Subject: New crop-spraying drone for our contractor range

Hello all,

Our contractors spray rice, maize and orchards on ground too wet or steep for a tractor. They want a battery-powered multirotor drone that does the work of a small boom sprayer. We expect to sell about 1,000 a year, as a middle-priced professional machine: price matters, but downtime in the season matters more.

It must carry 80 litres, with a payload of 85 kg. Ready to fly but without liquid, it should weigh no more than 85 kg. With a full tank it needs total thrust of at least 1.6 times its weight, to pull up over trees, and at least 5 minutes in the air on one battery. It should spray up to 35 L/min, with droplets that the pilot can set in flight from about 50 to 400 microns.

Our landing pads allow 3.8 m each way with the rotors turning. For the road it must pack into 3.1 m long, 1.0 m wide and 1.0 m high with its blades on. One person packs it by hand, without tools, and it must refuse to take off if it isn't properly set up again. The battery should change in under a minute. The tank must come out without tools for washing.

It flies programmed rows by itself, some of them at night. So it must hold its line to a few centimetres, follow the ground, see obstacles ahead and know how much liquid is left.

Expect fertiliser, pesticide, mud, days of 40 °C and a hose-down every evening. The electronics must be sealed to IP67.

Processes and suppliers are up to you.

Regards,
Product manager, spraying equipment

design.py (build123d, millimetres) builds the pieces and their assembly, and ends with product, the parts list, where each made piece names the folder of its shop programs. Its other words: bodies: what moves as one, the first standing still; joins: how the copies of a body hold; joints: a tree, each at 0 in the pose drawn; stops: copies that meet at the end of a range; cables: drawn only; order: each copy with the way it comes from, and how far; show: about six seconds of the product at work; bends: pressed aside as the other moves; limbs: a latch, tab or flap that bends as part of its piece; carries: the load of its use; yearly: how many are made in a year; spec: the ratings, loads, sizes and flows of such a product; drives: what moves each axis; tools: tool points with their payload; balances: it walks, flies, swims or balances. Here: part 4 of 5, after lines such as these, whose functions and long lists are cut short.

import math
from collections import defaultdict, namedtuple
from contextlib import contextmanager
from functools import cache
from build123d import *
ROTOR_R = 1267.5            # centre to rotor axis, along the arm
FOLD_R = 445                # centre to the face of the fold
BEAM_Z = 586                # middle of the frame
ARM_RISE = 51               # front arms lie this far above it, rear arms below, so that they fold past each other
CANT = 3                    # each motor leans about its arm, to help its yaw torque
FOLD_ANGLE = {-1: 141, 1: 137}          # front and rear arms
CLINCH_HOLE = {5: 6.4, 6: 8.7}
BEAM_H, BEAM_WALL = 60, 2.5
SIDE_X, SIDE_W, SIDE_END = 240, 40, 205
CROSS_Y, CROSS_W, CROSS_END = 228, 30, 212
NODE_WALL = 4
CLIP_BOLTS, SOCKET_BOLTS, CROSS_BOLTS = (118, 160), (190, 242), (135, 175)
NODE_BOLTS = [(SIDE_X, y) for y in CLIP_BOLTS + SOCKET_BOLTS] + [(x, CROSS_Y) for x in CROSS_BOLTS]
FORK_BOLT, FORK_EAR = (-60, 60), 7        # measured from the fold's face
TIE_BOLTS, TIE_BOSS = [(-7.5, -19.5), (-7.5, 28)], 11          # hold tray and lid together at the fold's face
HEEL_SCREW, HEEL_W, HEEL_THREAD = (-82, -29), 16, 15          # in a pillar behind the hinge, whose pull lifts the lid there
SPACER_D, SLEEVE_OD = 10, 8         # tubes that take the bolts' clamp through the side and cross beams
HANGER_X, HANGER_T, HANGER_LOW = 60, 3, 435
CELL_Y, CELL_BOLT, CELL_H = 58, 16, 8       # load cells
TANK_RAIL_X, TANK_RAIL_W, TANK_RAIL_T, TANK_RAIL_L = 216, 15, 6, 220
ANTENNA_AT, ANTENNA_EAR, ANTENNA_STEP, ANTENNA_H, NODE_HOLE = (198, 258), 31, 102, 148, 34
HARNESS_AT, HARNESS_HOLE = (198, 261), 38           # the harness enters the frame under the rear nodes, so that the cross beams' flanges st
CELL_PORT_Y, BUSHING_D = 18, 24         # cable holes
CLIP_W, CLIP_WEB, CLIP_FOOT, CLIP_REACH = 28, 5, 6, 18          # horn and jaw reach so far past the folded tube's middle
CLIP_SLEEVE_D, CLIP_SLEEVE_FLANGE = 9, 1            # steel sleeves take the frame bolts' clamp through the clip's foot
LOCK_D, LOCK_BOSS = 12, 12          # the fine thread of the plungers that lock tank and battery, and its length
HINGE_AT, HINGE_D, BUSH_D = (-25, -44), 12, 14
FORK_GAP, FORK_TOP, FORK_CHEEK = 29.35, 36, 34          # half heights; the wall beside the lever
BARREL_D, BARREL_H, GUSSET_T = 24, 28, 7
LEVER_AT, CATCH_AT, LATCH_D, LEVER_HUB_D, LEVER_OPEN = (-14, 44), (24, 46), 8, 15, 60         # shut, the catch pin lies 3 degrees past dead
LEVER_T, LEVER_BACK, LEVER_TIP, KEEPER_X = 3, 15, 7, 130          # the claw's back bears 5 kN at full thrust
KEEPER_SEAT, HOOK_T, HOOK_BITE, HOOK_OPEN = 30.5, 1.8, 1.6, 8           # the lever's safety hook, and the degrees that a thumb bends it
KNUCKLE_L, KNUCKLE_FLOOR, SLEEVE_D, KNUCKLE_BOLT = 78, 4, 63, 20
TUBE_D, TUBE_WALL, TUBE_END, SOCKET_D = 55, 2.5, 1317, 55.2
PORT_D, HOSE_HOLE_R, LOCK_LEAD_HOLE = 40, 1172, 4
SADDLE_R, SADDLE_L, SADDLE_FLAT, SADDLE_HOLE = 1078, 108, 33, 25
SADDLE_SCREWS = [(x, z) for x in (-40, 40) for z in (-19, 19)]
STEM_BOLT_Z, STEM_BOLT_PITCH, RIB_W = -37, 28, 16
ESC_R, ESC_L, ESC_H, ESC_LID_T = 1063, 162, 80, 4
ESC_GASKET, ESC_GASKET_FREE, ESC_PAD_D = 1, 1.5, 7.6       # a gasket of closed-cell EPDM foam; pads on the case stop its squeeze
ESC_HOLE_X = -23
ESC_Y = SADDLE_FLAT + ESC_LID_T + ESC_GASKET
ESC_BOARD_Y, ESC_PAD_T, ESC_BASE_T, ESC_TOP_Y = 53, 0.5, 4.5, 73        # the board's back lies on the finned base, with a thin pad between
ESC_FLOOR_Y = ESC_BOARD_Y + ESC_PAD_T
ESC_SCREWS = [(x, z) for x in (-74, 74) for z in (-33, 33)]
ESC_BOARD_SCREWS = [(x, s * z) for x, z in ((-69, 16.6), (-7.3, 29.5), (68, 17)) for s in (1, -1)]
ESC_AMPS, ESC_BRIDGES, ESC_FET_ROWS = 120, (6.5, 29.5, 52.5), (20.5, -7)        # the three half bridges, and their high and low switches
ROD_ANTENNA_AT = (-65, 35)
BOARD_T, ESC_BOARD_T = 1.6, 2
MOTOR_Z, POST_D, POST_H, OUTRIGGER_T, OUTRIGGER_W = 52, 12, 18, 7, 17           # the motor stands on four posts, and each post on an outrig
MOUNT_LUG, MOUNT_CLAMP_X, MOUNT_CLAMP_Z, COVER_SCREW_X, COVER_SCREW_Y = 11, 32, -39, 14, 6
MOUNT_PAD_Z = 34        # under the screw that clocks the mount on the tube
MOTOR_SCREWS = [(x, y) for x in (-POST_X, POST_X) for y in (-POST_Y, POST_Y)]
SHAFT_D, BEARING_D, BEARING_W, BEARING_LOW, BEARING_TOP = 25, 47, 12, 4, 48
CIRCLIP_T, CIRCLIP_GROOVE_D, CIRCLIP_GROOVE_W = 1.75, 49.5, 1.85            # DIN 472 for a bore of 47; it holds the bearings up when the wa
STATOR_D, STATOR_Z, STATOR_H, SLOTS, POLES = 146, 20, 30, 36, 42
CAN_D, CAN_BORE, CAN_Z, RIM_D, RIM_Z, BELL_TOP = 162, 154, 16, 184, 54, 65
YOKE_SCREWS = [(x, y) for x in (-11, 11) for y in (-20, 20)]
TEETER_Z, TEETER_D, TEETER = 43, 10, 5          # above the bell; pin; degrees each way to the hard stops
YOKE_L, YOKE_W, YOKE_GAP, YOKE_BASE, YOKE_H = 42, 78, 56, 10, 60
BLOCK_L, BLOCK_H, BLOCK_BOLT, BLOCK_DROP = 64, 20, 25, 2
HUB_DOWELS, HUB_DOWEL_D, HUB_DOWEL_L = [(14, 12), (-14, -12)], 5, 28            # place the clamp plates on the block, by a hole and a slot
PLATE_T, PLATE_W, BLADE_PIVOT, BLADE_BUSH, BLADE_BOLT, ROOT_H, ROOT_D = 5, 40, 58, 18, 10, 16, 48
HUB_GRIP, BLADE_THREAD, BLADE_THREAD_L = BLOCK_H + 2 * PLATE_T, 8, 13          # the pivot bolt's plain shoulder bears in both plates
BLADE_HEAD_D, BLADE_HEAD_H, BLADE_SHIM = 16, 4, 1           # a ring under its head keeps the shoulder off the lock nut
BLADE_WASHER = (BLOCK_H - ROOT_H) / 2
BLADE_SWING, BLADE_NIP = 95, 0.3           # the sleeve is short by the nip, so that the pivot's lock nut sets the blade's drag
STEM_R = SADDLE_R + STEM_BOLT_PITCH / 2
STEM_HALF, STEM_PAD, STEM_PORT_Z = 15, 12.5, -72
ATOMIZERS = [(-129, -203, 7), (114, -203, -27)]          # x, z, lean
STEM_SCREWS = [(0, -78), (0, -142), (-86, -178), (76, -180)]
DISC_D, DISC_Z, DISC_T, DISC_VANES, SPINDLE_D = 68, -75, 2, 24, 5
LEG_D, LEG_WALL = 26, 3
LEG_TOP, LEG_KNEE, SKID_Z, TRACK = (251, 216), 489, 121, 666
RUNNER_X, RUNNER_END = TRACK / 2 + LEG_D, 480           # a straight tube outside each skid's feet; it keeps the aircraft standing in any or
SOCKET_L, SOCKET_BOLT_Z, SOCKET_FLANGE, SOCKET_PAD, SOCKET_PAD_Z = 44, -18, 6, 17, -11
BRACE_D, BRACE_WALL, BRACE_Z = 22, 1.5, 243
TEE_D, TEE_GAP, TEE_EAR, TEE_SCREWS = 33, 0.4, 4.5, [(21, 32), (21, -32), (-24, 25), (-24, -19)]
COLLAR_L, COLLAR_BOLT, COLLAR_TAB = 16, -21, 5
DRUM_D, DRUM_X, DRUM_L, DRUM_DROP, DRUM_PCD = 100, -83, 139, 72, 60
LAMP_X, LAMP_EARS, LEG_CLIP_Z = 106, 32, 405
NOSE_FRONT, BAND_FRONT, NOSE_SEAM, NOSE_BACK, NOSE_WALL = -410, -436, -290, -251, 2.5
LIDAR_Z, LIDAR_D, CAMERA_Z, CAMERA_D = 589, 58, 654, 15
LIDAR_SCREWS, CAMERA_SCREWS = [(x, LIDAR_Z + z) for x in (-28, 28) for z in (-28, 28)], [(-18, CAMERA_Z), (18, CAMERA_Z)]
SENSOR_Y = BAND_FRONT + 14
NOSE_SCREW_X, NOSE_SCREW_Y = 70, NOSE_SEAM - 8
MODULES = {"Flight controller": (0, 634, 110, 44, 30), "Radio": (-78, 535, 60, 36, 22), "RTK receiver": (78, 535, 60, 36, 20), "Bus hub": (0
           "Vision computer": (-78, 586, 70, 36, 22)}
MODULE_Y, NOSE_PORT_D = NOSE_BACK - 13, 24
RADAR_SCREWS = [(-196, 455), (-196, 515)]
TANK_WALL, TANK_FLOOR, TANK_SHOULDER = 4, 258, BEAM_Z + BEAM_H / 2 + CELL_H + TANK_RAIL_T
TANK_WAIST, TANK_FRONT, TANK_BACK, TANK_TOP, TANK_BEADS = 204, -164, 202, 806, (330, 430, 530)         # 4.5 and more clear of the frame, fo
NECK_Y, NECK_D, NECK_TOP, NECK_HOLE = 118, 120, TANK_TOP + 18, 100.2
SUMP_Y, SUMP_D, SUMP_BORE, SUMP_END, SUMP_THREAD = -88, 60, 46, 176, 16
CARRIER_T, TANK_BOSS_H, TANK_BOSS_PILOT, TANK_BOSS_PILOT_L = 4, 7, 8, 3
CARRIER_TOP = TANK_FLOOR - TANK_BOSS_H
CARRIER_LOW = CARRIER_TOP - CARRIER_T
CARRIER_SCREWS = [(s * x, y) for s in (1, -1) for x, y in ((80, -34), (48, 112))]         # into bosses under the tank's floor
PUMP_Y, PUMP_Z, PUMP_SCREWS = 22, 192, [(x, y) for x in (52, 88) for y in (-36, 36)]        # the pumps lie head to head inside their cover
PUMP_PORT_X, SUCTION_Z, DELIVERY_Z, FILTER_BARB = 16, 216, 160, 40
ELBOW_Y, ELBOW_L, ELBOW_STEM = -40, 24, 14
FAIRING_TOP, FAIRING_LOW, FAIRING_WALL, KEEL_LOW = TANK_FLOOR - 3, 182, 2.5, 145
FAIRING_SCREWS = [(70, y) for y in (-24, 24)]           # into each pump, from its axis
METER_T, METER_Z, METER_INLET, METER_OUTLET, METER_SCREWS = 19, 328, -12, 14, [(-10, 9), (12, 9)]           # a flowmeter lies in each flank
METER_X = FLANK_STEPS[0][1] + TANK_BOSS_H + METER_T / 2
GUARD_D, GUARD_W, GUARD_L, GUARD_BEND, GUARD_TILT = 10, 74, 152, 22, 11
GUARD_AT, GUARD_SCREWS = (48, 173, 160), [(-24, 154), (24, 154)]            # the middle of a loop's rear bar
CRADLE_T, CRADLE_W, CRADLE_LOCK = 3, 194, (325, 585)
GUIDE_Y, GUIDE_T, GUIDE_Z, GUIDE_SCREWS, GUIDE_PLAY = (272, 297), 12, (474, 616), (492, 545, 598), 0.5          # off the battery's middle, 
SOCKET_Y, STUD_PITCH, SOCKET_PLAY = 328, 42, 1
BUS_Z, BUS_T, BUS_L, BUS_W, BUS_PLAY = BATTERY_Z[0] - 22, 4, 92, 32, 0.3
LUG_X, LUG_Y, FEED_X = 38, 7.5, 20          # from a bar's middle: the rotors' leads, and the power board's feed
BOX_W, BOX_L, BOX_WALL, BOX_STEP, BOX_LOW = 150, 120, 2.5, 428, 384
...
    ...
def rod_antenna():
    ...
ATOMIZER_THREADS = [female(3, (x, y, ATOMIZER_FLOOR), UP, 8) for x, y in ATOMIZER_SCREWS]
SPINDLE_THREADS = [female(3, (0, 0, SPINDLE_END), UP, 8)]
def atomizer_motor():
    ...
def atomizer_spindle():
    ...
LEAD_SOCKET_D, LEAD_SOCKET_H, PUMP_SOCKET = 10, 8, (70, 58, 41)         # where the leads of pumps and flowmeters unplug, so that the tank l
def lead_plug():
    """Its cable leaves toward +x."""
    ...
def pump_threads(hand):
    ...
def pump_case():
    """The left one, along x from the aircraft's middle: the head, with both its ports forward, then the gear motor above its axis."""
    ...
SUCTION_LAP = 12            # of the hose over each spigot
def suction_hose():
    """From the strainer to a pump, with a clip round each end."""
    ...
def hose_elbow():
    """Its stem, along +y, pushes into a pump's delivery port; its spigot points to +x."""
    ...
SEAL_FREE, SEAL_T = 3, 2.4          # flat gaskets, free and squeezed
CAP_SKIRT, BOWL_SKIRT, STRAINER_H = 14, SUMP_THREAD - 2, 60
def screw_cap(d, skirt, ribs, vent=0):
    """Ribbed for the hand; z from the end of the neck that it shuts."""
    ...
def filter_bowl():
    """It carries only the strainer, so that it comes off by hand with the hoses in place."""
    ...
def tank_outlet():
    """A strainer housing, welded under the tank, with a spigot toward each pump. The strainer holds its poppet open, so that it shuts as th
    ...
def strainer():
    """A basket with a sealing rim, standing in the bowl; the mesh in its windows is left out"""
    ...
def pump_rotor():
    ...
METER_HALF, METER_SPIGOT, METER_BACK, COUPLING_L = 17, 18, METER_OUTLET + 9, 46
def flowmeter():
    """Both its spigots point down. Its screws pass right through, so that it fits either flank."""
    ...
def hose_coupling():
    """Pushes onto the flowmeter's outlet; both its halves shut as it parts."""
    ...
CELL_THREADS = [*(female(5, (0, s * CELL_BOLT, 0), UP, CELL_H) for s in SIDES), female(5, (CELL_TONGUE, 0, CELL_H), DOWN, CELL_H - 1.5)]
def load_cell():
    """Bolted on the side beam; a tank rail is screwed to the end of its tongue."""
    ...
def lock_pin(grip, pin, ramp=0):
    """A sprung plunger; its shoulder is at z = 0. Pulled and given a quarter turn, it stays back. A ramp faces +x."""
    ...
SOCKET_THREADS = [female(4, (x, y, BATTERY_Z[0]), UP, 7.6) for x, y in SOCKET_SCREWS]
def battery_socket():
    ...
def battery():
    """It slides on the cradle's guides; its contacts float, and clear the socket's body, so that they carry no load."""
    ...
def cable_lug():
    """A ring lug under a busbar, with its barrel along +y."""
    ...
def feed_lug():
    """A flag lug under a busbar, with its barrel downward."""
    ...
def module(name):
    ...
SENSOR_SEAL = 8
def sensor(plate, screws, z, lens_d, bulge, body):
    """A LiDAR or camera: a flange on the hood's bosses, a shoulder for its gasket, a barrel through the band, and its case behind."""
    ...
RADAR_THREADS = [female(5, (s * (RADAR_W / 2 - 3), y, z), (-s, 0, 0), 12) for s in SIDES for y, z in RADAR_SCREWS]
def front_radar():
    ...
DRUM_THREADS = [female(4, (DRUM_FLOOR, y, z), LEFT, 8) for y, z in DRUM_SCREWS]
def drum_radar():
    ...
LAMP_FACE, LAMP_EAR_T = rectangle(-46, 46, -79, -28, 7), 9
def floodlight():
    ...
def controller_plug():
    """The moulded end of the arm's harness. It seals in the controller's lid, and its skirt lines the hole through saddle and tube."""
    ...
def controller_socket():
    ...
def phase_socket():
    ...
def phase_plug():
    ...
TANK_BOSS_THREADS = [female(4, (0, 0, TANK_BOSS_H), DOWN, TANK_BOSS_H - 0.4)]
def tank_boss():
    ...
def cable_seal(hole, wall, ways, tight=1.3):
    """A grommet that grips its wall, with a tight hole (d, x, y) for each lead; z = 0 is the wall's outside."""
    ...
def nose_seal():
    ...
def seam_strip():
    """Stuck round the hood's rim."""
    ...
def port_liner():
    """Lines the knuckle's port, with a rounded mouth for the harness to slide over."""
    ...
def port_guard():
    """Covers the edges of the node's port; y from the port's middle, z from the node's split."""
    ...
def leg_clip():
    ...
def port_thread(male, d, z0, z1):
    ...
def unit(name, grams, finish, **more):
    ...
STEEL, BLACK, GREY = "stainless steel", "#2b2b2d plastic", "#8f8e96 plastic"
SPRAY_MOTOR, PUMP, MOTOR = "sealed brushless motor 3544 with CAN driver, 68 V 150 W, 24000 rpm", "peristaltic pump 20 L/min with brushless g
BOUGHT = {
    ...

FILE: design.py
    "Lock sensor": (lambda: block(rectangle(-8, 8, -5, 5, 1), KEEPER_SEAT, LEVER_AT[1] - 1, "y"), unit("sealed inductive proximity switch, 2 mm, 12 V", 8, BLACK)),
    "Port liner": (port_liner, unit("rubber cable bush 40 x 36", 3, "black rubber", material="rubber EPDM")),
    "Port guard": (port_guard, unit("rubber edge protector strip, 155 long", 2, "black rubber", material="rubber EPDM")),
    "Lever pin": (lambda: turned(pin_profile("Lever pin")), unit("grooved clevis pin 8 x 78, hardened stainless", 32, STEEL, material="stainless steel 420")),
    "Teeter pin": (lambda: turned(pin_profile("Teeter pin")), unit("grooved clevis pin 10 x 83, stainless", 54, STEEL, material="stainless steel 304")),
    "Catch pin": (lambda: stepped(0, (LATCH_D, 0, CATCH_L)), unit("dowel pin ISO 8734 8 m6 x 30, hardened stainless", 12, STEEL, material="stainless steel 420")),
    "Wave washer": (lambda: stepped(8.4, (16, 0, 0.5)), {"bought": "DIN137 M8", "finish": STEEL}),
    "Hinge clip": (lambda: e_clip(9, 18.5, 1.1), {"bought": "DIN6799 9", "finish": STEEL}),
    "Teeter clip": (lambda: e_clip(8, 16, 1), {"bought": "DIN6799 8", "finish": STEEL}),
    "Lever clip": (lambda: e_clip(6, 12, 0.7), {"bought": "DIN6799 6", "finish": STEEL}),
    "Corner spacer": (lambda: stepped(6.4, (SPACER_D, 0, BEAM_H)), unit("aluminium spacer M6 x 60", 8, "aluminium", material="aluminium 6061-T6")),
    "Crush sleeve": (lambda: stepped(6.2, (SLEEVE_OD, 0, BEAM_H)), unit("hard-drawn stainless spacer 8 x 6.2 x 60", 10, STEEL, material="stainless steel 304")),
    "Plunger boss": (lambda: stepped(LOCK_D, (20, 0, LOCK_BOSS)), unit("weld boss M12 x 1, 20 x 12", 7, "#303032 paint", material="aluminium 6061-T6", threads=[female(LOCK_D, (0, 0, LOCK_BOSS), DOWN, LOCK_BOSS)])),
    "Motor post": (lambda: stepped(6.4, (POST_D, 0, POST_H)), unit("aluminium spacer 12 x 6.4 x 18", 4, "aluminium", material="aluminium 6061-T6")),
    "Hanger spacer": (lambda: stepped(6.4, (14, 0, 10)), unit("aluminium spacer M6 x 10", 3, "aluminium", material="aluminium 6061-T6")),
    "Small insert": (lambda: stepped(3, (4, -4, 0)), {"bought": "INSERT M3x4"}),
    "Clinch nut M6": (lambda: stepped(6, (CLINCH_HOLE[6], -0.9, 0), (11, 0, 4)), {"bought": "CLINCH M6", "finish": STEEL}),
    "Clinch nut M5": (lambda: stepped(5, (CLINCH_HOLE[5], -0.9, 0), (8.7, 0, 2)), {"bought": "CLINCH M5", "finish": STEEL}),
    "Thermal pad": (lambda: block(rectangle(-33, 33, -7, 7), ESC_BOARD_Y, ESC_FLOOR_Y, "y"), unit("thermal gap pad 66 x 14 x 0.5, 3 W/mK", 1.5, "#7d8fa8 plastic", material="silicone")),
    "Arm lamp": (arm_lamp, unit("LED position lamp 12 V 3 W", 15, "#1b1b1d plastic")),
    "Rod antenna": (rod_antenna, unit("dipole antenna 2.4 and 5.8 GHz", 12, BLACK)),
    "RTK antenna": (lambda: stepped(0, (35, ANTENNA_STEP - 22, ANTENNA_H - 4.3), (30, ANTENNA_H - 4.3, ANTENNA_H - 2.33)), unit("helical GNSS antenna element with amplifier, 5 V 0.1 W", 30, "copper")),
    "Atomizer motor": (atomizer_motor, unit(SPRAY_MOTOR, 150, "aluminium", threads=ATOMIZER_THREADS)),
    "Atomizer spindle": (atomizer_spindle, unit(SPRAY_MOTOR, 8, STEEL, threads=SPINDLE_THREADS)),
    "Pump left": (pump_case, unit(PUMP, 1050, BLACK, threads=pump_threads(1))),
    "Pump right": (lambda: handed(pump_case(), -1, Plane.YZ), unit(PUMP, 1050, BLACK, threads=pump_threads(-1))),
    "Suction hose": (suction_hose, unit("hose 16 x 22 with two stainless ear clips", 14, "black rubber", material="rubber EPDM")),
    "Hose elbow": (hose_elbow, unit("push-in stem elbow 14 for 16 mm hose, with FKM seal", 9, "#d9d9e2 plastic", material="PP")),
    "Pump rotor": (pump_rotor, unit(PUMP, 150, BLACK)),
    "Flowmeter": (flowmeter, unit("sealed electromagnetic flowmeter 20 L/min with CAN, 12 V", 120, "#3a3a3d plastic")),
    "Hose coupling": (hose_coupling, unit("dry-break quick coupling for 9 mm hose, with FKM seals", 14, BLACK, material="PP")),
    "Lead plug": (lead_plug, unit("sealed keyed angle plug, 4 contacts", 12, BLACK, material="PA6")),
    "Filler neck": (lambda: stepped(NECK_HOLE - 8, (NECK_HOLE - 0.2, TANK_TOP - TANK_WALL, TANK_TOP), (NECK_D + 10, TANK_TOP, TANK_TOP + 3), (NECK_D, TANK_TOP + 3, NECK_TOP)),
                    unit("spin-weld tank neck M120 x 3", 70, "#e4e4e2 plastic", material="HDPE", threads=[port_thread(True, NECK_D, NECK_TOP, TANK_TOP + 3)])),
    "Tank outlet": (tank_outlet, unit("weld-on tank outlet with strainer housing M60 x 3 and self-closing valve", 110, BLACK, material="HDPE", threads=[port_thread(True, SUMP_D, SUMP_END, SUMP_END + SUMP_THREAD)])),
    "Tank cap": (lambda: screw_cap(NECK_D, CAP_SKIRT, 16, 12), unit("screw lid for tank neck M120 x 3, with vent hole", 51, "#b9b9b6 plastic", material="PP", threads=[port_thread(False, NECK_D, -CAP_SKIRT, SEAL_T)])),
    "Filter bowl": (filter_bowl, unit("screw bowl for strainer housing M60 x 3", 19, BLACK, material="PP", threads=[port_thread(False, SUMP_D, BOWL_SKIRT, -SEAL_T)])),
    "Tank boss": (tank_boss, unit("spin-weld boss with blind brass insert M4", 4, "#e4e4e2 plastic", material="HDPE", threads=TANK_BOSS_THREADS)),
    "Outlet gasket": (lambda: stepped(SUMP_BORE, (SUMP_D - 4, 0, SEAL_FREE)), unit("flat gasket 56 x 46 x 3", 3, "black rubber", material="rubber EPDM")),
    "Strainer": (strainer, unit("50 mesh strainer with sealing rim", 20, STEEL, material="rubber EPDM")),
    "Cap gasket": (lambda: stepped(NECK_D - 10, (NECK_D - 0.2, 0, SEAL_FREE)), unit("flat gasket 120 x 110 x 3", 5, "black rubber", material="rubber EPDM")),
    "Breather": (lambda: stepped(8.5, (13.2, -1.5, 0), (12.4, 0, 3), (17, 3, 5)), unit("duckbill breather valve 40 L/min", 2, "#b9b9b6 plastic", material="silicone")),
    "Load cell": (load_cell, unit("beam load cell 100 kg with CAN amplifier, 12 V", 45, "aluminium", threads=CELL_THREADS)),
    "Tank lock": (lambda: lock_pin(SIDE_W, 25), unit("index plunger M12 x 1 with rest position, pin 8, long", 55, BLACK, threads=[male(LOCK_D, (0, 0, 0), DOWN, LOCK_BOSS + 2)])),
    "Battery lock": (lambda: lock_pin(CRADLE_T, 8, 6), unit("spring latch M12 x 1 with ramped bolt 8 and rest position", 30, BLACK, threads=[male(LOCK_D, (0, 0, 0), DOWN, LOCK_BOSS + 2)])),
    "Battery": (battery, unit("smart battery 18S 68.4 V 34 Ah with protection, thermistors, precharge and transistor switch", 15300, "#a9a9a6 plastic")),
    "Battery socket": (battery_socket, unit("sealed blind-mate battery connector 500 A", 260, BLACK, threads=SOCKET_THREADS + [male(8, (x, y, BUS_Z + BUS_T), DOWN, BUS_T + 11) for x, y in STUDS])),
    "Cable lug": (cable_lug, unit("ring lug 16 mm2 M5", 6, "tin", material="copper")),
    "Feed lug": (feed_lug, unit("flag lug 4 mm2 M5", 2, "tin", material="copper")),
    "Fused lug": (feed_lug, unit("flag lug 4 mm2 M5 with fuse link 30 A 80 V", 4, "tin", material="copper")),
    "Grommet": (lambda: cable_seal(BOX_PORT_D, BOX_WALL, [(8, 0, 0)], 0.6), unit("sealing grommet 11 for one 8 mm lead", 1, "black rubber", material="rubber EPDM")),
    **{name: (lambda ways=ways: cable_seal(BOX_SMALL_D, BOX_WALL, ways), unit(f"sealing grommet 19 for leads of {', '.join(str(w[0]) for w in ways)} mm", 2, "black rubber", material="rubber EPDM"))
       for name, ways in SEAL_WAYS.items()},
    "Nose seal": (nose_seal, unit("sealing grommet 24 for ten leads", 3, "black rubber", material="rubber EPDM")),
    "Seam strip": (seam_strip, unit("self-adhesive closed-cell sealing strip 2.5 x 2.2, 1.2 m", 2, "black rubber", material="foam")),
    "LiDAR gasket": (lambda: stepped(LIDAR_D + 1.2, (LIDAR_D + SENSOR_SEAL, 0, SEAL_FREE)), unit("flat gasket 66 x 59 x 3", 2, "black rubber", material="rubber EPDM")),
    "Camera gasket": (lambda: stepped(CAMERA_D + 1.2, (CAMERA_D + SENSOR_SEAL, 0, SEAL_FREE)), unit("flat gasket 23 x 16 x 3", 1, "black rubber", material="rubber EPDM")),
    "Bushing": (lambda: stepped(BUSHING_D - 2.6, (BUSHING_D + 0.2, -5.5, 0), (BUSHING_D + 2.5, 0, 1.2)), unit("rubber cable bush 24 x 21", 1, "black rubber", material="rubber EPDM")),
    "Controller plug": (controller_plug, unit("sealed keyed plug, 2 x 150 A and 8 signal contacts, overmoulded", 22, "black rubber", material="rubber EPDM")),
    "Controller socket": (controller_socket, unit("keyed board socket, 2 x 150 A and 8 signal contacts", 14, BLACK, material="brass C260")),
    "Phase socket": (phase_socket, unit("sealed keyed panel socket 3 x 150 A, overmoulded", 16, "black rubber", material="rubber EPDM")),
    "Phase plug": (phase_plug, unit("sealed keyed plug 3 x 150 A", 16, BLACK, material="PA6")),
    "Node grommet": (lambda: stepped(NODE_HOLE - 5, (NODE_HOLE + 5, -1.6, 0), (NODE_HOLE, 0, NODE_WALL - 0.2)), unit("rubber cable bush 34 x 29", 4, "black rubber", material="rubber EPDM")),
    "Harness grommet": (lambda: stepped(HARNESS_HOLE - 4, (HARNESS_HOLE + 5, -1.6, 0), (HARNESS_HOLE, 0, NODE_WALL - 0.2)), unit("rubber cable bush 38 x 34", 4, "black rubber", material="rubber EPDM")),
    "Lead bush": (lambda: stepped(3.4, (8.2, -3.5, 0), (10, 0, 1.5)), unit("rubber cable bush 8 x 3", 0.3, "black rubber", material="rubber EPDM")),
    "Flight controller": (lambda: module("Flight controller"), unit("flight controller with damped IMU and four current-limited 12 V outputs, 30 to 80 V 20 W", 320, "aluminium")),
    "Radio": (lambda: module("Radio"), unit("radio and video link module 2.4 and 5.8 GHz with Ethernet, 12 V 6 W", 70, BLACK)),
    "RTK receiver": (lambda: module("RTK receiver"), unit("dual-antenna RTK receiver 12 V 2 W", 55, BLACK)),
    "Bus hub": (lambda: module("Bus hub"), unit("CAN hub, 12 ports, 12 V 1 W", 45, BLACK)),
    "Vision computer": (lambda: module("Vision computer"), unit("vision computer with Ethernet switch, video encoder and CAN, 12 V 8 W", 110, "aluminium")),
    "LiDAR": (lambda: sensor((34, 34), LIDAR_SCREWS, LIDAR_Z, LIDAR_D, 9, 50), unit("sealed LiDAR with Ethernet, 12 V 8 W", 270, "#111113 plastic")),
    "Camera": (lambda: sensor((23, 10), CAMERA_SCREWS, CAMERA_Z, CAMERA_D, 1.5, 20), unit("sealed low-light camera with Ethernet, 12 V 2 W", 25, "#111113 plastic")),
    "Front radar": (front_radar, unit("phased-array radar 12 V 11 W", 900, "aluminium", threads=RADAR_THREADS)),
    "Scanning radar": (drum_radar, unit("rotating millimetre-wave radar 12 V 11 W", 650, GREY, threads=DRUM_THREADS)),
    "Floodlight": (floodlight, unit("LED floodlight with CAN driver, 68 V 80 W", 220, BLACK)),
    "Floodlight lens": (lambda: block(inset(LAMP_FACE, 3), -46, -43, "y"), unit("diffuser lens 86 x 45 x 3", 15, "#b8aea6 plastic", material="PC")),
    "Leg clip": (leg_clip, unit("band clip for 26 mm tube", 8, STEEL, flexible=True)),
    "Skid cap": (lambda: stepped(0, (LEG_D - 2 * LEG_WALL, -12, 0), (LEG_D, 0, 3)), unit("plastic plug for tube 26 x 3", 5, BLACK, material="HDPE")),
}


# ======== Putting it together ========
# Every screw without a lock nut is set with a locking and sealing compound.

PLACES, BODIES, JOINS, JOINTS, DRIVES, STOPS, BENDS, LIMBS, CABLES = defaultdict(list), defaultdict(list), [], [], [], [], [], [], []
STEPS = [[]]        # the order of assembly, and the groups that are being built aside


def facing(at, way):
    """The place of a part whose z points this way."""
    return Location(Plane(at, z_dir=way))


class Bench:
    """Puts copies on one body, in the coordinates of one subassembly, and notes the way each comes in."""

    def __init__(self, body, frame=Location()):
        self.body, self.frame = body, frame

    def at(self, place=Location(), body=None):
        return Bench(body or self.body, self.frame * place)

    def point(self, p=(0, 0, 0)):
        return [round(v, 3) for v in (self.frame * Pos(*p)).position]

    def way(self, v):
        return [round(k, 6) for k in (self.frame * Pos(*v)).position - self.frame.position]

    def copy(self, piece, place=Location()):
        PLACES[piece].append(self.frame * place)
        name = f"{piece}-{len(PLACES[piece])}"
        BODIES[self.body].append(name)
        return name

    def step(self, names, way, travel, **how):
        STEPS[-1].append({"put": names, "from": self.way(way), "travel": travel, **how} if STEPS[-1] else {"put": names})
        return names

    def put(self, piece, place=Location(), way=UP, travel=80, on=None, by="press", **how):
        name, = self.step([self.copy(piece, place)], way, travel, **how)
        JOINS.extend([[name, on, by]] if on else [])
        return name

    def row(self, piece, points, way, travel=30):
        return self.step([self.copy(piece, facing(p, way)) for p in points], way, travel)

    def screws(self, kind, d, length, points, way, travel=0, coated=False):
        size = f"{d}x{length}" if kind == "TAPPING" else f"M{d}x{length}"
        name = f"{SCREW_NAMES[kind]} {size}" + (" with thread lock" if coated else "")
        BOUGHT[name] = (lambda: screw_shape(kind, d, length), {"bought": f"{kind} {size}", "finish": STEEL})
        return self.row(name, points, way, travel or length + 2)

    def nuts(self, d, points, way, travel=18):
        BOUGHT[f"Nut M{d}"] = (lambda: nut_shape(d), {"bought": f"ISO10511 M{d}", "finish": STEEL})
        return self.row(f"Nut M{d}", points, way, travel)

    def bolts(self, d, length, points, way, grip, kind="ISO4762", travel=0):
        """Screws through the work, with lock nuts."""
        self.screws(kind, d, length, points, way)
        self.nuts(d, [Vector(p) - Vector(way) * grip for p in points], -Vector(way), travel or length - grip + 1)

    def pin(self, kind, at, way):
        _, grip, _, clip = PINS[f"{kind} pin"]
        pin = self.put(f"{kind} pin", facing(at, way), way, grip + 8)
        place = facing(Vector(at) - Vector(way) * (grip + 0.15 + clip), way)
        self.put(f"{kind} clip", place, (place * Pos(-1, 0, 0)).position - place.position, 14, pin, "snap")
        return pin

    @contextmanager
    def aside(self, name, way, travel, slide=None):
        """A group that is built first; with slide, it comes in that far off its place and is then pushed home."""
        STEPS.append([])
        yield
        steps = STEPS.pop()
        how = {"path": [self.way(slide), self.way(Vector(way) * travel)]} if slide else {"from": self.way(way), "travel": travel}
        STEPS[-1] += [{"group": name, "steps": steps}, {"put": [f"@{name}"], **(how if STEPS[-1] else {})}]

    def hinge(self, name, at, axis, **more):
        JOINTS.append({"name": name, "type": "hinge", "on": self.body, "moves": name, "at": self.point(at), "axis": self.way(axis), **more})
        return JOINTS[-1]

    def limb(self, name, of, box, at, axis, angle):
        LIMBS.append({"name": name, "of": of, "box": [list(p) for p in box], "at": self.point(at), "axis": self.way(axis), "range": [0, angle]})
        return name

    def cable(self, d, finish, *points):
        """A cable or hose through points of this bench, or (bench, point) of others."""
        stations = [p if isinstance(p[0], Bench) else (self, p) for p in points]
        spots = [Vector(b.point(p)) for b, p in stations]
        runs = [(b - a).normalized() for a, b in zip(spots, spots[1:])]
        runs = [r * (100 if max(abs(r.X), abs(r.Y)) > 0.9999 else 1) for r in runs]         # a lane along a beam keeps its line
        ways = [(a + b).normalized() for a, b in zip(runs[:1] + runs, runs + runs[-1:])]
        CABLES.append({"d": d, "finish": finish, "through": [[b.body, list(p), list(w)] for (b, _), p, w in zip(stations, spots, ways)]})


AIRFRAME = Bench("frame")
CORNERS = {"front right": (-1, -1), "front left": (1, -1), "rear left": (1, 1), "rear right": (-1, 1)}


def node_bench(side, end):
    """A node's coordinates: the front ones are turned about z, the rear ones turned over."""
    return AIRFRAME.at(Pos(0, 0, BEAM_Z - end * BEAM_H / 2) * (Rot(0, 180, 0) if end > 0 else Rot(0, 0, 180)))


def build_frame():
    b = AIRFRAME

    def half(kind, side, end, way):
        return node_bench(side, end).put(f"Node {kind} {'left' if side > 0 else 'right'}", way=way)
    crosses, sides, lower, lids = {-1: b.put("Cross beam", Pos(0, -CROSS_Y, BEAM_Z))}, {}, {}, {}
    for side in SIDES:
        lower[side, -1] = half("tray", side, -1, DOWN)
        with b.aside(f"side beam {side}", UP, 80):
            sides[side] = b.put("Side beam", Pos(side * SIDE_X, 0, BEAM_Z))
            b.put("Plunger boss", facing((side * (SIDE_X + SIDE_W / 2), 0, BEAM_Z), (side, 0, 0)), (side, 0, 0), 20, sides[side], "weld")
            b.put("Lead bush", Pos(side * SIDE_X, CELL_PORT_Y, BEAM_TOP), UP, 10, sides[side])
        lower[side, 1] = half("lid", side, 1, UP)
        b.put("Harness grommet", Pos(side * HARNESS_AT[0], HARNESS_AT[1], SOCKET_TOP), DOWN, 20, lower[side, 1])
    crosses[1] = b.put("Cross beam", Pos(0, CROSS_Y, BEAM_Z) * Rot(0, 0, 180))
    b.put("Node grommet", facing((0, -CROSS_Y - CROSS_W / 2, BEAM_Z), AFT), FORE, 20, crosses[-1])
    for piece, on_side in (("Corner spacer", True), ("Crush sleeve", False)):
        b.row(piece, [(s * x, e * y, BEAM_LOW) for s, e in CORNERS.values() for x, y in NODE_BOLTS if (x == SIDE_X) == on_side], UP, 70)
    for side, end in CORNERS.values():
        node = node_bench(side, end)
        dowels = node.row("Node dowel", [(-side * x, y, 0) for x, y in on_diagonal(TIE_BOLTS)], (0, 0, -end), 12)
        upper = half(*(("tray", side, end, DOWN) if end > 0 else ("lid", side, end, UP)))
        JOINS.extend([n, upper if end > 0 else lower[side, end], "press"] for n in dowels)
        lids[side, end] = lower[side, end] if end > 0 else upper
        JOINS.extend([[upper, lower[side, end], "glue"], *([casting, beam, "glue"] for casting in (upper, lower[side, end]) for beam in (sides[side], crosses[end]))])
    top, grip = BEAM_TOP + NODE_WALL, BEAM_H + 2 * NODE_WALL
    clips = {}
    for name, (side, end) in CORNERS.items():
        b.bolts(6, 80, [(side * x, end * CROSS_Y, SOCKET_TOP) for x in CROSS_BOLTS], DOWN, grip)
        node_bench(side, end).bolts(6, 20, [(-side * x, y, NODE_WALL) for x, y in on_diagonal([FORK_BOLT])], UP, NODE_WALL + FORK_EAR)
        node_bench(side, end).bolts(6, 80, [(-side * x, y, NODE_AXIS - end * FORK_TOP) for x, y in on_diagonal(TIE_BOLTS)], (0, 0, -end), 2 * FORK_TOP)
        node_bench(side, end).screws("ISO4762", 6, 70, [(-side * x, y, NODE_AXIS + FORK_TOP) for x, y in on_diagonal([HEEL_SCREW])], UP)
        clip = b.at(Pos(side * SIDE_X, end * sum(CLIP_BOLTS) / 2, top if end > 0 else SOCKET_TOP) * Rot(90 - 90 * end, 0, 90 - 90 * side))
        clips[side, -end] = clip.put("Upper clip" if end > 0 else "Lower clip", way=(1, 0, 1))
        JOINS.extend([n, clips[side, -end], "press"] for n in clip.row("Clip sleeve", [(0, s * CLIP_LUG, 0) for s in SIDES], UP, 12))
        clip.bolts(6, 90, [(0, s * CLIP_LUG, CLIP_FOOT + CLIP_SLEEVE_FLANGE) for s in SIDES], UP, grip + CLIP_FOOT + CLIP_SLEEVE_FLANGE)
        fork = arm_benches(name)[1].at(Pos(FOLD_R, 0, 0), "frame")
        fork.put("Port guard", Pos(0, sum(NODE_PORT) / 2, side * NODE_AXIS) * Rot(90 + 90 * side, 0, 0), LEFT, 12, lids[side, end], "glue")
        socket = b.at(Pos(side * LEG_TOP[0], end * LEG_TOP[1], SOCKET_TOP) * Rot(0, 0, 90 - 90 * side))
        socket.put("Leg socket", way=DOWN)
        socket.bolts(6, 90, [(x, y, -SOCKET_FLANGE) for x, y in SOCKET_LUGS], DOWN, grip + SOCKET_FLANGE)
    for side in SIDES:
        for y in (-CELL_Y, CELL_Y):
            cell = b.at(Pos(side * SIDE_X, y, BEAM_TOP) * Rot(0, 0, 90 - 90 * side))
            cell.put("Load cell")
            cell.screws("ISO4762", 5, 10, [(0, s * CELL_BOLT, -BEAM_WALL) for s in SIDES], DOWN, BEAM_H + 10)
        b.put("Tank rail", Pos(side * TANK_RAIL_X, 0, TANK_SHOULDER - TANK_RAIL_T / 2))
        b.screws("ISO10642", 5, 12, [(side * TANK_RAIL_X, y, TANK_SHOULDER - 0.1) for y in (-CELL_Y, CELL_Y)], UP)
        mast = b.at(Pos(side * ANTENNA_AT[0], -ANTENNA_AT[1], top))
        with mast.aside(f"antenna {side}", UP, 80):
            mast.put("RTK antenna", way=DOWN, travel=150, on=mast.put("Radome"), by="glue")
        mast.screws("ISO4762", 4, 8, [(s * ANTENNA_EAR, 0, 4) for s in SIDES], UP)
    return clips


def tee_bench(side, end):
    at, up = on_leg(side, end, BRACE_Z)
    return AIRFRAME.at(Location(Plane(at, x_dir=Vector(side, 0, 0) - up * (side * up.X), z_dir=up)))


def build_landing_gear():
    b, frames = AIRFRAME, {}
    for side in SIDES:
        with b.aside(f"skid {side}", DOWN, 60):
            frames[side] = b.put(f"Landing frame {'left' if side > 0 else 'right'}")
            runner = b.put("Skid runner", Pos(side * RUNNER_X, 0, LEG_D / 2), (side, 0, 0), 30, frames[side], "weld")
            for end in SIDES:
                b.put("Skid cap", facing((side * RUNNER_X, end * RUNNER_END, LEG_D / 2), (0, end, 0)), (0, end, 0), 20, runner)
        b.bolts(5, 45, [(side * (LEG_TOP[0] + SOCKET_PAD), e * LEG_TOP[1], SOCKET_TOP + SOCKET_BOLT_Z) for e in SIDES], (side, 0, 0), 2 * SOCKET_PAD)
    at, up = on_leg(-1, -1, LEG_CLIP_Z)
    b.put("Leg clip", Location(Plane(at, x_dir=Vector(LEFT) - up * up.X, z_dir=up)), on=frames[-1], by="clamp", in_place="opened")
    for end, name in ((-1, "Front"), (1, "Rear")):
        brace = b.at(Pos(0, on_leg(1, end, BRACE_Z)[0].Y, BRACE_Z))
        halves = {s: [tee_bench(s, end).put(f"{name} tee {'a' if s > 0 else 'b'}", way=(0, s, 0), travel=30)] for s in SIDES}
        with tee_bench(1, end).aside(f"{name} brace", FORE, 200):
            tube = brace.put(f"{name} brace")
            if end < 0:
                cup = brace.at(Pos(DRUM_X, 0, 0))
                cup.put("Drum cup", way=RIGHT, travel=260, on=tube, by="clamp")
                cup.bolts(4, 20, [(DRUM_BOLT[0], -DRUM_TAB, DRUM_BOLT[1])], FORE, 2 * DRUM_TAB)
                cup.put("Scanning radar", way=LEFT, travel=40)
                cup.screws("ISO7380", 4, 10, [(0, y, z) for y, z in DRUM_SCREWS], RIGHT)
                lamp = brace.at(Pos(LAMP_X, 0, 0))
                for s in (-1, 1):
                    lamp.put("Collar", Pos(s * LAMP_EARS, 0, 0), LEFT, 230, tube, "clamp")
                lamp.put("Floodlight lens", way=FORE, travel=10, on=lamp.put("Floodlight", way=FORE, travel=40), by="glue")
                lamp.bolts(4, 25, [(s * LAMP_EARS, COLLAR_TAB, COLLAR_BOLT) for s in SIDES], AFT, 2 * COLLAR_TAB + LAMP_EAR_T, travel=40)
            for x in (62, 130) if end > 0 else (-147,):         # tie points for cables
                collar = brace.at(Pos(x, 0, 0) * Rot(-90 * end, 0, 0))
                collar.put("Collar", way=(math.copysign(1, x), 0, 0), travel=240, on=tube, by="clamp")
                collar.bolts(4, 16, [(0, -COLLAR_TAB * end, COLLAR_BOLT)], (0, -end, 0), 2 * COLLAR_TAB)
        for s in SIDES:
            tee = tee_bench(s, end)
            halves[s].append(tee.put(f"{name} tee {'b' if s > 0 else 'a'}", way=(0, -s, 0), travel=30))
            tee.bolts(4, 16, [(x, s * end * TEE_EAR, z) for x, z in TEE_SCREWS], (0, s * end, 0), 2 * TEE_EAR, travel=90)
            JOINS.extend([h, tube, "clamp"] for h in halves[s])         # the same four bolts clamp the leg


def build_nose():
    b = AIRFRAME
    b.row("Hanger spacer", [(s * HANGER_X, -CROSS_Y, BEAM_LOW) for s in SIDES], DOWN)
    with b.aside("hanger", DOWN, 30):
        hanger = b.put("Radar hanger")
        JOINS.extend([n, hanger, "press"] for n in b.row("Clinch nut M6", [(s * HANGER_X, -CROSS_Y, HANGER_TOP - HANGER_T) for s in SIDES], DOWN))
    b.screws("ISO4762", 6, 20, [(s * HANGER_X, -CROSS_Y, BEAM_LOW + BEAM_WALL) for s in SIDES], UP, BEAM_H + 20)
    with b.aside("radar", FORE, 90):
        b.put("Radar cover")
        b.put("Front radar", way=AFT)
    for s in SIDES:
        b.screws("ISO7380", 5, 16, [(s * HANGER_HALF, y, z) for y, z in RADAR_SCREWS], (s, 0, 0))
    with b.aside("avionics", FORE, 60):
        base = b.put("Nose base")
        b.put("Nose seal", Location(Plane((0, NOSE_BACK - 2.9, BEAM_Z), x_dir=LEFT, z_dir=FORE)), FORE, 50, base, "snap")
        for name, (x, z, *_) in MODULES.items():
            b.put(name, Pos(x, MODULE_Y, z), FORE)
            b.screws("ISO7380", 3, 8, [(u, MODULE_Y - 2, v) for u, v in module_screws(name)], FORE, coated=True)
    b.screws("ISO7380", 6, 12, [(x, -CROSS_Y - CROSS_W / 2 + BEAM_WALL, BEAM_Z + z) for x, z in FACE_BOLTS], AFT, CROSS_W + 12)
    with b.aside("hood", FORE, 60):
        b.put("Seam strip", way=AFT, travel=10, on=b.put("Nose shell"), by="glue")
        for name, screws, z in (("LiDAR", LIDAR_SCREWS, LIDAR_Z), ("Camera", CAMERA_SCREWS, CAMERA_Z)):
            b.put(f"{name} gasket", facing((0, BAND_FRONT + NOSE_WALL + SEAL_T, z), FORE), AFT, 170)
            b.put(name, way=AFT, travel=170)
            b.screws("TAPPING", 2.9, 9.5, [(x, SENSOR_Y + 2, z) for x, z in screws], AFT)
    for z, way in ((667.9, UP), (498.1, DOWN)):
        b.screws("ISO7380", 3, 8, [(s * NOSE_SCREW_X, NOSE_SCREW_Y, z) for s in SIDES], way)


POWER_BENCH = AIRFRAME.at(Pos(0, SOCKET_Y, POWER_BOARD_Z) * Rot(0, 180, 0))


def bar_bench(sign):
    """The plus (1) or minus (-1) busbar."""
    return AIRFRAME.at(Pos(0, SOCKET_Y + sign * STUD_PITCH / 2, BUS_Z) * Rot(0, 0, 90 + 90 * sign))


def seal_place(side, y, z):
    return Location(Plane((side * (box_side(z) - 0.1), y, z), x_dir=AFT, z_dir=(side, 0, 0)))

def build_power():
    b = AIRFRAME
    with b.aside("battery bay", AFT, 60):
        cradle = b.put("Battery cradle")
        for s in SIDES:
            b.put("Plunger boss", facing((s * CRADLE_HALF, *CRADLE_LOCK), (s, 0, 0)), (s, 0, 0), 20, cradle, "weld")
        JOINS.extend([n, cradle, "press"] for n in b.row("Clinch nut M6", [(x, CRADLE_FRONT + CRADLE_T, BEAM_Z + z) for x, z in FACE_BOLTS], AFT))
        for s in SIDES:
            b.put("Battery guide", Pos(s * (CRADLE_W - GUIDE_T) / 2, GUIDE_MID, 0) * Rot(0, 0, 90 - 90 * s), (-s, 0, 0), 30)
            b.screws("ISO7380", 5, 14, [(s * CRADLE_HALF, GUIDE_MID, z) for z in GUIDE_SCREWS], (s, 0, 0))
        b.put("Battery socket")
        b.put("Socket gasket", Pos(0, 0, BOX_TOP), DOWN, 40)
        with b.aside("power box", DOWN, 60):
            box = b.put("Power box")
            JOINS.extend([n, box, "press"] for n in b.row("Small insert", [(x, y, BOX_LOW - BOX_SEAL) for x, y in BOX_SCREWS], DOWN, 10))
            ports = [*(("Grommet", s, y, LUG_Z) for s in SIDES for y in LEAD_PORTS), *((name, s, SOCKET_Y + y, BOX_SMALL_Z) for name, places in SMALL_PORTS.items() for s, y in places)]
            for name, s, y, z in ports:
                b.put(name, seal_place(s, y, z), (s, 0, 0), 20, box, "snap")
        b.screws("ISO7380", 4, 14, [(x, y, BOX_TOP - BOX_WALL) for x, y in SOCKET_SCREWS], DOWN, 90)
        for sign in SIDES:
            bar = bar_bench(sign)
            with bar.aside(f"busbar {sign}", DOWN, 80):
                strip = bar.put("Busbar")
                JOINS.extend([n, strip, "press"] for n in bar.row("Clinch nut M5", [(x, y, BUS_T) for x, y in BUS_NUTS], UP))
            bar.nuts(8, [(0, 0, 0)], DOWN, 80)
            bar.step([bar.copy("Cable lug", Pos(x, y, 0) * Rot(0, 0, math.copysign(90, -x))) for x, y in BUS_NUTS[:-1]], DOWN, 80)
            bar.put("Fused lug" if sign > 0 else "Feed lug", Pos(FEED_X, 0, 0) * Rot(0, 0, 180), DOWN)
            bar.screws("ISO7380", 5, 10, [(x, y, -2) for x, y in BUS_NUTS], DOWN, 80)
        POWER_BENCH.put("Power board", travel=60)
        POWER_BENCH.screws("TAPPING", 2.9, 9.5, [(x, y, BOARD_T) for x, y in POWER_BOARD_SCREWS], UP, 50)
        b.put("Power box gasket", Pos(0, 0, BOX_LOW - BOX_SEAL), DOWN, 20)
        with b.aside("power box lid", DOWN, 20):
            b.put("Breather", facing((0, SOCKET_Y, BOX_LID_Z + BOX_LID_T), DOWN), DOWN, 20, b.put("Power box lid", Pos(0, 0, BOX_LID_Z)), "snap")
        b.screws("ISO7380", 3, 8, [(x, y, BOX_LID_Z) for x, y in BOX_SCREWS], DOWN)
    b.screws("ISO7380", 6, 12, [(x, CROSS_Y + CROSS_W / 2 - BEAM_WALL, BEAM_Z + z) for x, z in FACE_BOLTS], FORE, CROSS_W + 12)
    return cradle


PUMP_BENCH = AIRFRAME.at(Pos(0, PUMP_Y, PUMP_Z))


def plug_benches(side):
    """The plugs on a pump and on a flowmeter."""
    x, y, z = PUMP_BENCH.point(PUMP_SOCKET)
    return [AIRFRAME.at(Location(Plane((side * x, y, z), x_dir=(side, 0, 0), z_dir=AFT))), AIRFRAME.at(Location(Plane((side * METER_X, METER_BACK, METER_Z), x_dir=DOWN, z_dir=AFT)))]


def build_tank():
    """Tank, filter, pumps and flowmeters drop through the frame as one module, and lift out again once two hoses and four leads are unplugged."""
    b, units = AIRFRAME, {}
    with b.aside("spray module", UP, 520):
        tank = b.put("Tank")
        b.put("Filler neck", Pos(0, NECK_Y, 0), travel=20, on=tank, by="weld")
        outlet = b.put("Tank outlet", Pos(0, SUMP_Y, 0), DOWN, 20, tank, "weld")
        for at, way in TANK_BOSSES:
            b.put("Tank boss", facing(at, way), way, 60, tank, "weld")
        with b.aside("pump deck", DOWN, 140, (0, SUCTION_LAP + 3, 0)):
            carrier = b.put("Pump carrier", Pos(0, 0, CARRIER_LOW))
            JOINS.extend([n, carrier, "press"] for n in b.row("Clinch nut M5", [(x, y, CARRIER_TOP) for x, y in PUMP_FEET + GUARD_SCREWS], UP))
            for s, side in zip(SIDES, ("left", "right")):
                pump = PUMP_BENCH
                parts = pump.step([pump.copy(f"Pump {side}"), pump.at(body=f"{side} pump").copy("Pump rotor", Rot(0, 0, 90 - 90 * s))], DOWN, 60)
                pump.screws("ISO4762", 5, 12, [(s * x, y, CARRIER_LOW - PUMP_Z - 5) for x, y in PUMP_SCREWS], DOWN, 110)
                pump.hinge(f"{side} pump", (s * PUMP_PORT_X, 0, 0), (s, 0, 0))
                DRIVES.append({"joint": f"{side} pump", "by": parts, "rated": 4, "peak": 8, "speed": 2700})
                units[s] = [parts[0]]
                JOINS.append([b.put("Suction hose", facing((s * PUMP_PORT_X, SUMP_Y + FILTER_BARB - SUCTION_LAP, SUCTION_Z), AFT), FORE, 30, parts[0]), outlet, "press"])
        b.screws("ISO7380", 4, 10, [(x, y, CARRIER_LOW) for x, y in CARRIER_SCREWS], DOWN, 110)
        b.put("Pump cover", way=DOWN, travel=120)
        b.screws("ISO7380", 4, 10, [(s * x, PUMP_Y + y, FAIRING_LOW) for s in SIDES for x, y in FAIRING_SCREWS], DOWN, 50)
        with b.aside("guard", DOWN, 110):
            stem = b.put("Guard stem")
            for s in SIDES:
                b.put("Guard loop", Pos(s * GUARD_AT[0], *GUARD_AT[1:]) * Rot(GUARD_TILT, 0, 0), FORE, 30, stem, "weld")
        b.screws("ISO7380", 5, 12, [(x, y, CARRIER_LOW - CARRIER_T) for x, y in GUARD_SCREWS], DOWN, 130)
        for s in SIDES:
            b.put("Hose elbow", Pos(s * PUMP_PORT_X, ELBOW_Y, DELIVERY_Z) * Rot(0, 90 - 90 * s, 0), FORE, 24, units[s][0])
            units[s].append(b.put("Flowmeter", Pos(s * METER_X, 0, METER_Z), (s, 0, 0), 50))
            b.screws("ISO7380", 4, 25, [(s * (METER_X + METER_T / 2), y, METER_Z + z) for y, z in METER_SCREWS], (s, 0, 0))
        bowl = b.at(Pos(0, SUMP_Y, SUMP_END))
        with bowl.aside("filter", DOWN, 90):
            bowl.put("Filter bowl")
            bowl.put("Outlet gasket", Pos(0, 0, -SEAL_T), travel=30)
            bowl.put("Strainer", Pos(0, 0, -SEAL_T), travel=30)
    for k, s in enumerate(SIDES, 1):        # the pins stand free in the tank's dimples, so that the load cells carry all its weight
        JOINS.append([tank, f"Tank rail-{k}", "rests"])
        b.put("Tank lock", facing((s * (SIDE_X + SIDE_W / 2 + LOCK_BOSS), 0, BEAM_Z), (s, 0, 0)), (s, 0, 0), 88)
        b.put("Hose coupling", facing((s * METER_X, METER_OUTLET, METER_Z - METER_HALF), DOWN), DOWN, 20, units[s][1])
        for plug, socket in zip(plug_benches(s), units[s]):
            plug.put("Lead plug", travel=10, on=socket)
    cap = b.at(Pos(0, NECK_Y, NECK_TOP))
    with cap.aside("cap", UP, 30):
        lid = cap.put("Tank cap")
        cap.put("Cap gasket", way=DOWN, travel=30)
        cap.put("Breather", Pos(0, 0, SEAL_T), UP, 20, lid, "snap")


def build_motor(mount, name):
    m, rotor = mount.at(Pos(0, 0, MOTOR_Z)), mount.at(Pos(0, 0, MOTOR_Z) * Rot(0, 0, 90), f"{name} rotor")

    def bearing(z):
        outer, inner = m.step([m.copy("Bearing outer ring", Pos(0, 0, z)), rotor.copy("Bearing inner ring", Pos(0, 0, z))], DOWN, z + 20)
        JOINS.append([outer, base, "press"])
        return inner
    m.row("Motor post", [(x, y, -POST_H) for x, y in MOTOR_SCREWS], UP)
    with m.aside(f"{name} motor", UP, 30):
        base = m.put("Motor base")
        inners = [bearing(BEARING_TOP - BEARING_W)]
        m.put("Outer spacer", Pos(0, 0, BEARING_LOW + BEARING_W), DOWN, 45)
        rotor.put("Inner spacer", Pos(0, 0, BEARING_LOW + BEARING_W), DOWN, 45)
        inners.append(bearing(BEARING_LOW))
        m.put("Bearing circlip", Pos(0, 0, BEARING_LOW - CIRCLIP_T), DOWN, 20, base, "snap")
        wound = m.put("Stator", on=base)
        with m.aside(f"{name} bell", UP, 70):
            bell = rotor.put("Bell")
            shaft = rotor.put("Motor shaft", on=bell)
            magnets = rotor.put("Magnet ring", way=DOWN, on=rotor.put("Rotor can", way=DOWN), by="glue")
            rotor.screws("ISO7380", 4, 14, [(x, y, BELL_TOP) for x, y in CAN_SCREWS], UP)
        JOINS.extend([n, shaft, "press"] for n in inners)
        rotor.put("Thrust washer", Pos(0, 0, BEARING_LOW - 4), DOWN, 20)
        rotor.screws("ISO7380", 8, 20, [(0, 0, BEARING_LOW - 4)], DOWN)
    m.screws("ISO7380", 6, 35, [(x, y, -POST_H - OUTRIGGER_T) for x, y in MOTOR_SCREWS], DOWN, 125)
    m.hinge(f"{name} rotor", (0, 0, STATOR_Z), UP)
    DRIVES.append({"joint": f"{name} rotor", "by": [wound, magnets], "rated": 25, "peak": 45, "speed": 11400})       # 5 kW and 107 A at 1900 rpm, lifting 435 N; for seconds 192 A at 2450 rpm, lifting 735 N
    return rotor


def build_propeller(rotor, name, hand):
    yoke = rotor.at(Pos(0, 0, BELL_TOP))
    fork = yoke.put("Yoke")
    yoke.screws("ISO4762", 6, 20, [(x, y, YOKE_BASE) for x, y in YOKE_SCREWS], UP)
    buffer = yoke.put("Buffer", Pos(0, 0, YOKE_BASE), on=fork, by="glue")
    hub = yoke.at(Pos(0, 0, TEETER_Z), f"{name} teeter")
    blades = [hub.at(Rot(0, 0, 180 * k) * Pos(BLADE_PIVOT, 0, 0)) for k in range(2)]
    with hub.aside(f"{name} propeller", UP, 60):
        centre = hub.put("Teeter block")
        for x, y in HUB_DOWELS:
            hub.put("Hub dowel", Pos(x, y, -BLOCK_DROP - HUB_DOWEL_L / 2), UP, 30, centre)
        plate = hub.put("Clamp plate", Pos(0, 0, BLOCK_LOW - PLATE_T), DOWN)
        for s in SIDES:
            hub.put("Teeter bush", facing((0, s * BLOCK_W / 2, 0), (0, s, 0)), (0, s, 0), 20, centre)
        for k, root in enumerate(blades):
            root.put("Blade sleeve", Pos(0, 0, BLOCK_LOW))
            washer = root.put("Friction washer", Pos(0, 0, BLOCK_LOW))
            wing, turn = root.at(Pos(0, 0, -BLOCK_DROP), f"{name} blade {k + 1}"), "cw" if hand > 0 else "ccw"
            with wing.aside(f"{name} blade {k + 1}", UP, 80):
                blade = wing.put(f"Blade {turn}", on=wing.put(f"Blade spar {turn}"), by="overmould")
            root.put("Friction washer", Pos(0, 0, BLOCK_TOP - BLADE_WASHER))
            root.hinge(f"{name} blade {k + 1}", (0, 0, -BLOCK_DROP), UP, range=[-BLADE_SWING, BLADE_SWING], holds_by=[washer, blade])
        hub.put("Clamp plate", Pos(0, 0, BLOCK_TOP))
        hub.bolts(6, 40, [(s * BLOCK_BOLT, 0, BLOCK_TOP + PLATE_T) for s in SIDES], UP, HUB_GRIP, "ISO7380")
        hub.row("Blade shim", [(s * BLADE_PIVOT, 0, BLOCK_TOP + PLATE_T) for s in SIDES], UP)
        hub.row("Blade bolt", [(s * BLADE_PIVOT, 0, BLOCK_TOP + PLATE_T + BLADE_SHIM) for s in SIDES], UP, HUB_GRIP + BLADE_THREAD_L + 2)
        hub.nuts(BLADE_THREAD, [(s * BLADE_PIVOT, 0, BLOCK_LOW - PLATE_T) for s in SIDES], DOWN, BLADE_THREAD_L)
    yoke.pin("Teeter", (0, YOKE_W / 2, TEETER_Z), AFT)
    yoke.hinge(f"{name} teeter", (0, 0, TEETER_Z), AFT, range=[-TEETER, TEETER], holds_by=[buffer, plate])
    STOPS.extend({"joint": f"{name} teeter", "at": s * TEETER, "between": [plate, fork]} for s in SIDES)
    BENDS.append([buffer, plate])


def build_controller(arm, name):
    esc = arm.at(Pos(ESC_R, 0, 0))

    def flat(y):
        return Pos(0, y, 0) * Rot(-90, 0, 0)
    lid = esc.put("Controller lid", flat(SADDLE_FLAT), AFT, 20)
    esc.put("Controller plug", Pos(ESC_HOLE_X, 0, 0) * flat(SADDLE_FLAT), AFT, 20, lid)
    esc.screws("ISO10642", 4, 10, [(x + SADDLE_R - ESC_R, SADDLE_FLAT + ESC_LID_T, z) for x, z in SADDLE_SCREWS], AFT)
    esc.put("Controller gasket", flat(ESC_Y - ESC_GASKET), AFT, 20)
    with esc.aside(f"{name} controller", AFT, 30):
        case = esc.put("Controller case")
        socket = esc.put("Phase socket", way=LEFT, travel=20, on=case)
        for z in ESC_FET_ROWS:
            esc.put("Thermal pad", Pos(ESC_BRIDGES[1], 0, z), FORE, 30, case, "glue")         # sticks by its own tack
        face = esc.at(Pos(0, ESC_BOARD_Y, 0) * Rot(90, 0, 0))
        with face.aside(f"{name} board", UP, 30):
            board = face.put("Controller board")
            face.put("Controller socket", Pos(ESC_HOLE_X, 0, ESC_BOARD_T), UP, 10, board, "solder")
        face.screws("ISO7380", 3, 8, [(x, y, ESC_BOARD_T) for x, y in ESC_BOARD_SCREWS], UP)
    esc.screws("ISO4762", 4, 10, [(x, ESC_Y + 4, z) for x, z in ESC_SCREWS], AFT)
    esc.put("Phase plug", way=LEFT, travel=12, on=socket)


def build_atomizers(arm, name):
    stem = arm.at(Pos(STEM_R, 0, 0))
    with stem.aside(f"{name} bracket", DOWN, 30):
        stem.put("Bracket half a")
        for a, which in zip(ATOMIZERS, ("inner", "outer")):
            joint = f"{name} {which} disc"
            fixed, spinning = stem.at(atomizer_place(*a)), stem.at(atomizer_place(*a), joint)
            with fixed.aside(f"{name} {which} atomizer", FORE, 60):         # shut in by the bracket's halves, and pegged
                fixed.put("Atomizer housing")
                parts = fixed.step([fixed.copy("Atomizer motor"), spinning.copy("Atomizer spindle")], UP, 90)
                fixed.put("Liquid guide", way=DOWN, travel=30)
                fixed.screws("ISO7380", 3, 16, [(x, y, TRAY_TOP - TRAY_H) for x, y in ATOMIZER_SCREWS], DOWN)
                spinning.put("Disc", way=DOWN, travel=30)
                spinning.screws("ISO7380", 3, 8, [(0, 0, DISC_Z)], DOWN)
            fixed.hinge(joint, (0, 0, DISC_Z), UP)
            DRIVES.append({"joint": joint, "by": parts, "rated": 0.14, "peak": 0.3, "speed": 144000})        # the full 10 L/min slows a disc to 6900 rpm; above 10000 rpm the driver holds it to 150 W, which leaves 0.06 at 24000
        stem.put("Bracket half b", way=FORE, travel=40)
        stem.screws("TAPPING", 3.5, 13, [(x, -3, z) for x, z in STEM_SCREWS], FORE)
    return stem


def arm_benches(name):
    """The arm's own coordinates (x outward, z up), and the same with +y toward its latch and controller."""
    side, end = CORNERS[name]
    arm = Bench(f"{name} fold", Rot(0, 0, math.degrees(math.atan2(end, side))) * Pos(0, 0, BEAM_Z - end * ARM_RISE))
    return arm, arm.at(Rot(90 - 90 * side * end, 0, 0))


def unlatched(name):
    """An arm ready to fold: hook and lever open, and the blades turned along it."""
    return {f"{name} hook": HOOK_OPEN, f"{name} lever": LEVER_OPEN, f"{name} rotor": -90 * CORNERS[name][0]}


def build_arm(name, clip):
    side, end = CORNERS[name]
    hand = side * end           # 1: the rotor turns clockwise
    arm, turned_arm = arm_benches(name)
    fold, mount = turned_arm.at(Pos(FOLD_R, 0, 0)), arm.at(Pos(ROTOR_R, 0, 0) * Rot(-CANT * hand, 0, 0))
    with arm.aside(f"{name} arm", LEFT, 60):
        knuckle = fold.put("Knuckle")
        for s in SIDES:
            fold.put("Hinge bush", facing((*HINGE_AT, s * BARREL_H), (0, 0, s)), (0, 0, s), 20, knuckle)
        fold.put("Stop shim", Location(Plane((0, 0, 0), x_dir=AFT, z_dir=RIGHT)), RIGHT, 10, knuckle, "glue")
        fold.put("Port liner", facing((0, 0, 0), LEFT), LEFT, 90, knuckle, "snap")
        catch = fold.put("Catch pin", Pos(*CATCH_AT, -CATCH_L / 2), UP, 40, knuckle)
        tube = turned_arm.put("Front tube" if end < 0 else f"Rear tube {name.split()[1]}", way=LEFT, on=knuckle, by="glue")
        for s in SIDES:
            fold.screws("ISO7380", 5, 10, [(KNUCKLE_BOLT, 0, s * KNUCKLE_SEAT)], (0, 0, s))
        arm.put("Saddle", Pos(SADDLE_R, 0, 0) * Rot(0, 0, 90 - 90 * hand), LEFT, 300, tube, "glue")
        if end > 0:
            arm.put("Bushing", facing((HOSE_HOLE_R, 0, -TUBE_D / 2), DOWN), DOWN, 20, tube)
            stem = build_atomizers(arm, name)
            stem.bolts(5, 35, [(s * STEM_BOLT_PITCH / 2, -hand * STEM_PAD, STEM_BOLT_Z) for s in SIDES], (0, -hand, 0), 2 * STEM_PAD)
        build_controller(turned_arm, name)
        if end > 0:
            foot = arm.at(Pos(ESC_R + ROD_ANTENNA_AT[0], hand * SADDLE_FLAT, -ROD_ANTENNA_AT[1]) * Rot(0, 0, 90 - 90 * hand))
            foot.put("Rod antenna", way=DOWN, travel=30)
            foot.screws("ISO7380", 4, 14, [(0, -10, 0)], FORE)
        mount.put("Motor mount", way=LEFT, travel=110, on=tube, by="clamp")
        mount.bolts(5, 30, [(s * MOUNT_CLAMP_X, MOUNT_LUG, MOUNT_CLAMP_Z) for s in SIDES], AFT, 2 * MOUNT_LUG)
        mount.screws("ISO7380", 5, 10, [(0, 0, MOUNT_PAD_Z)], UP, 30)
        rotor = build_motor(mount, name)
        with mount.aside(f"{name} cover", DOWN, 110):
            mount.put("Arm lamp", way=RIGHT, travel=20, on=mount.put(f"Mount cover {'cw' if hand > 0 else 'ccw'}"), by="glue")
        mount.screws("ISO7380", 4, 12, [(s * COVER_SCREW_X, COVER_SCREW_Y, COVER_LOW) for s in SIDES], DOWN)
    fork, upright = fold.at(body="frame"), arm.at(Pos(FOLD_R, 0, 0), "frame")
    for s in SIDES:
        fork.put("Hinge shim", facing((*HINGE_AT, s * FORK_GAP), (0, 0, -s)), FORE, 30)
    upright.pin("Hinge", (HINGE_AT[0], hand * HINGE_AT[1], FORK_TOP), UP)
    lever = fold.at(body=f"{name} lever").put("Lever", Pos(*LEVER_AT, 0), AFT, 30, turn={"at": fold.point((*LEVER_AT, 0)), "axis": fold.way(UP), "angle": LEVER_OPEN / 2})
    washer = fork.put("Wave washer", Pos(*LEVER_AT, -FORK_GAP), AFT, 30)
    upright.pin("Lever", (LEVER_AT[0], hand * LEVER_AT[1], FORK_TOP), UP)
    catch_bench = fold.at(Pos(KEEPER_X, 0, 0))
    keeper = catch_bench.put("Lever keeper", way=LEFT, travel=40)
    for way in KEEPER_WAYS:
        catch_bench.screws("ISO7380", 3, 8, [way * KEEPER_SEAT], way)
    catch_bench.put("Lock sensor", way=LEFT, travel=40, on=keeper, by="glue")
    catch_bench.limb(f"{name} hook", keeper, [(-KEEPER_L, KEEPER_SEAT + 1, 5.2), (KEEPER_L, HOOK_Y + 14, 18)], (0, KEEPER_SEAT + 1, HOOK_FACE + HOOK_T / 2), LEFT, HOOK_OPEN)
    fork.hinge(f"{name} lever", (*LEVER_AT, 0), UP, range=[0, LEVER_OPEN], after={f"{name} hook": HOOK_OPEN}, holds_by=[washer, lever])
    first = unlatched(name)
    if end > 0:         # the front arm on its side folds first
        front = name.replace("rear", "front")
        first |= unlatched(front) | {f"{front} fold": FOLD_ANGLE[-1]}
    fork.hinge(f"{name} fold", (*HINGE_AT, 0), DOWN, range=[0, FOLD_ANGLE[end]], after=first, holds_by=[lever, catch])
    STOPS.append({"joint": f"{name} fold", "at": FOLD_ANGLE[end], "between": [tube, clip]})
    return rotor


def fit_battery(cradle):
    AIRFRAME.put("Battery", travel=200, on=cradle, by="rests")
    for s in SIDES:
        AIRFRAME.put("Battery lock", Location(Plane((s * (CRADLE_HALF + LOCK_BOSS), *CRADLE_LOCK), x_dir=UP, z_dir=(s, 0, 0))), (s, 0, 0), 30)


def build_aircraft():
    clips = build_frame()
    build_landing_gear()
    build_nose()
    cradle = build_power()
    build_tank()
    rotors = {name: build_arm(name, clips[corner]) for name, corner in CORNERS.items()}
    for name, (side, end) in CORNERS.items():
        build_propeller(rotors[name], name, side * end)
    fit_battery(cradle)
    lay_cables()



RED, WIRE, PALE = "#8a2420 plastic", "black rubber", "#d9d9e2 plastic"
POWER_D, PHASE_D, TRUNK_D, LEAD_D, SIGNAL_D, COAX_D, BRANCH_D, HOSE_D, SUCTION_D = 8, 6, 6, 5, 4, 3, 10, 12, 21
CROSS_LANE, SIDE_LANE = 8.25, 10.5          # from a beam's middle, clear of its spacers
SLACK_R, SLACK_TURNS, SLACK_PITCH = 18, 4, 110          # pay out the 110 that a fold takes
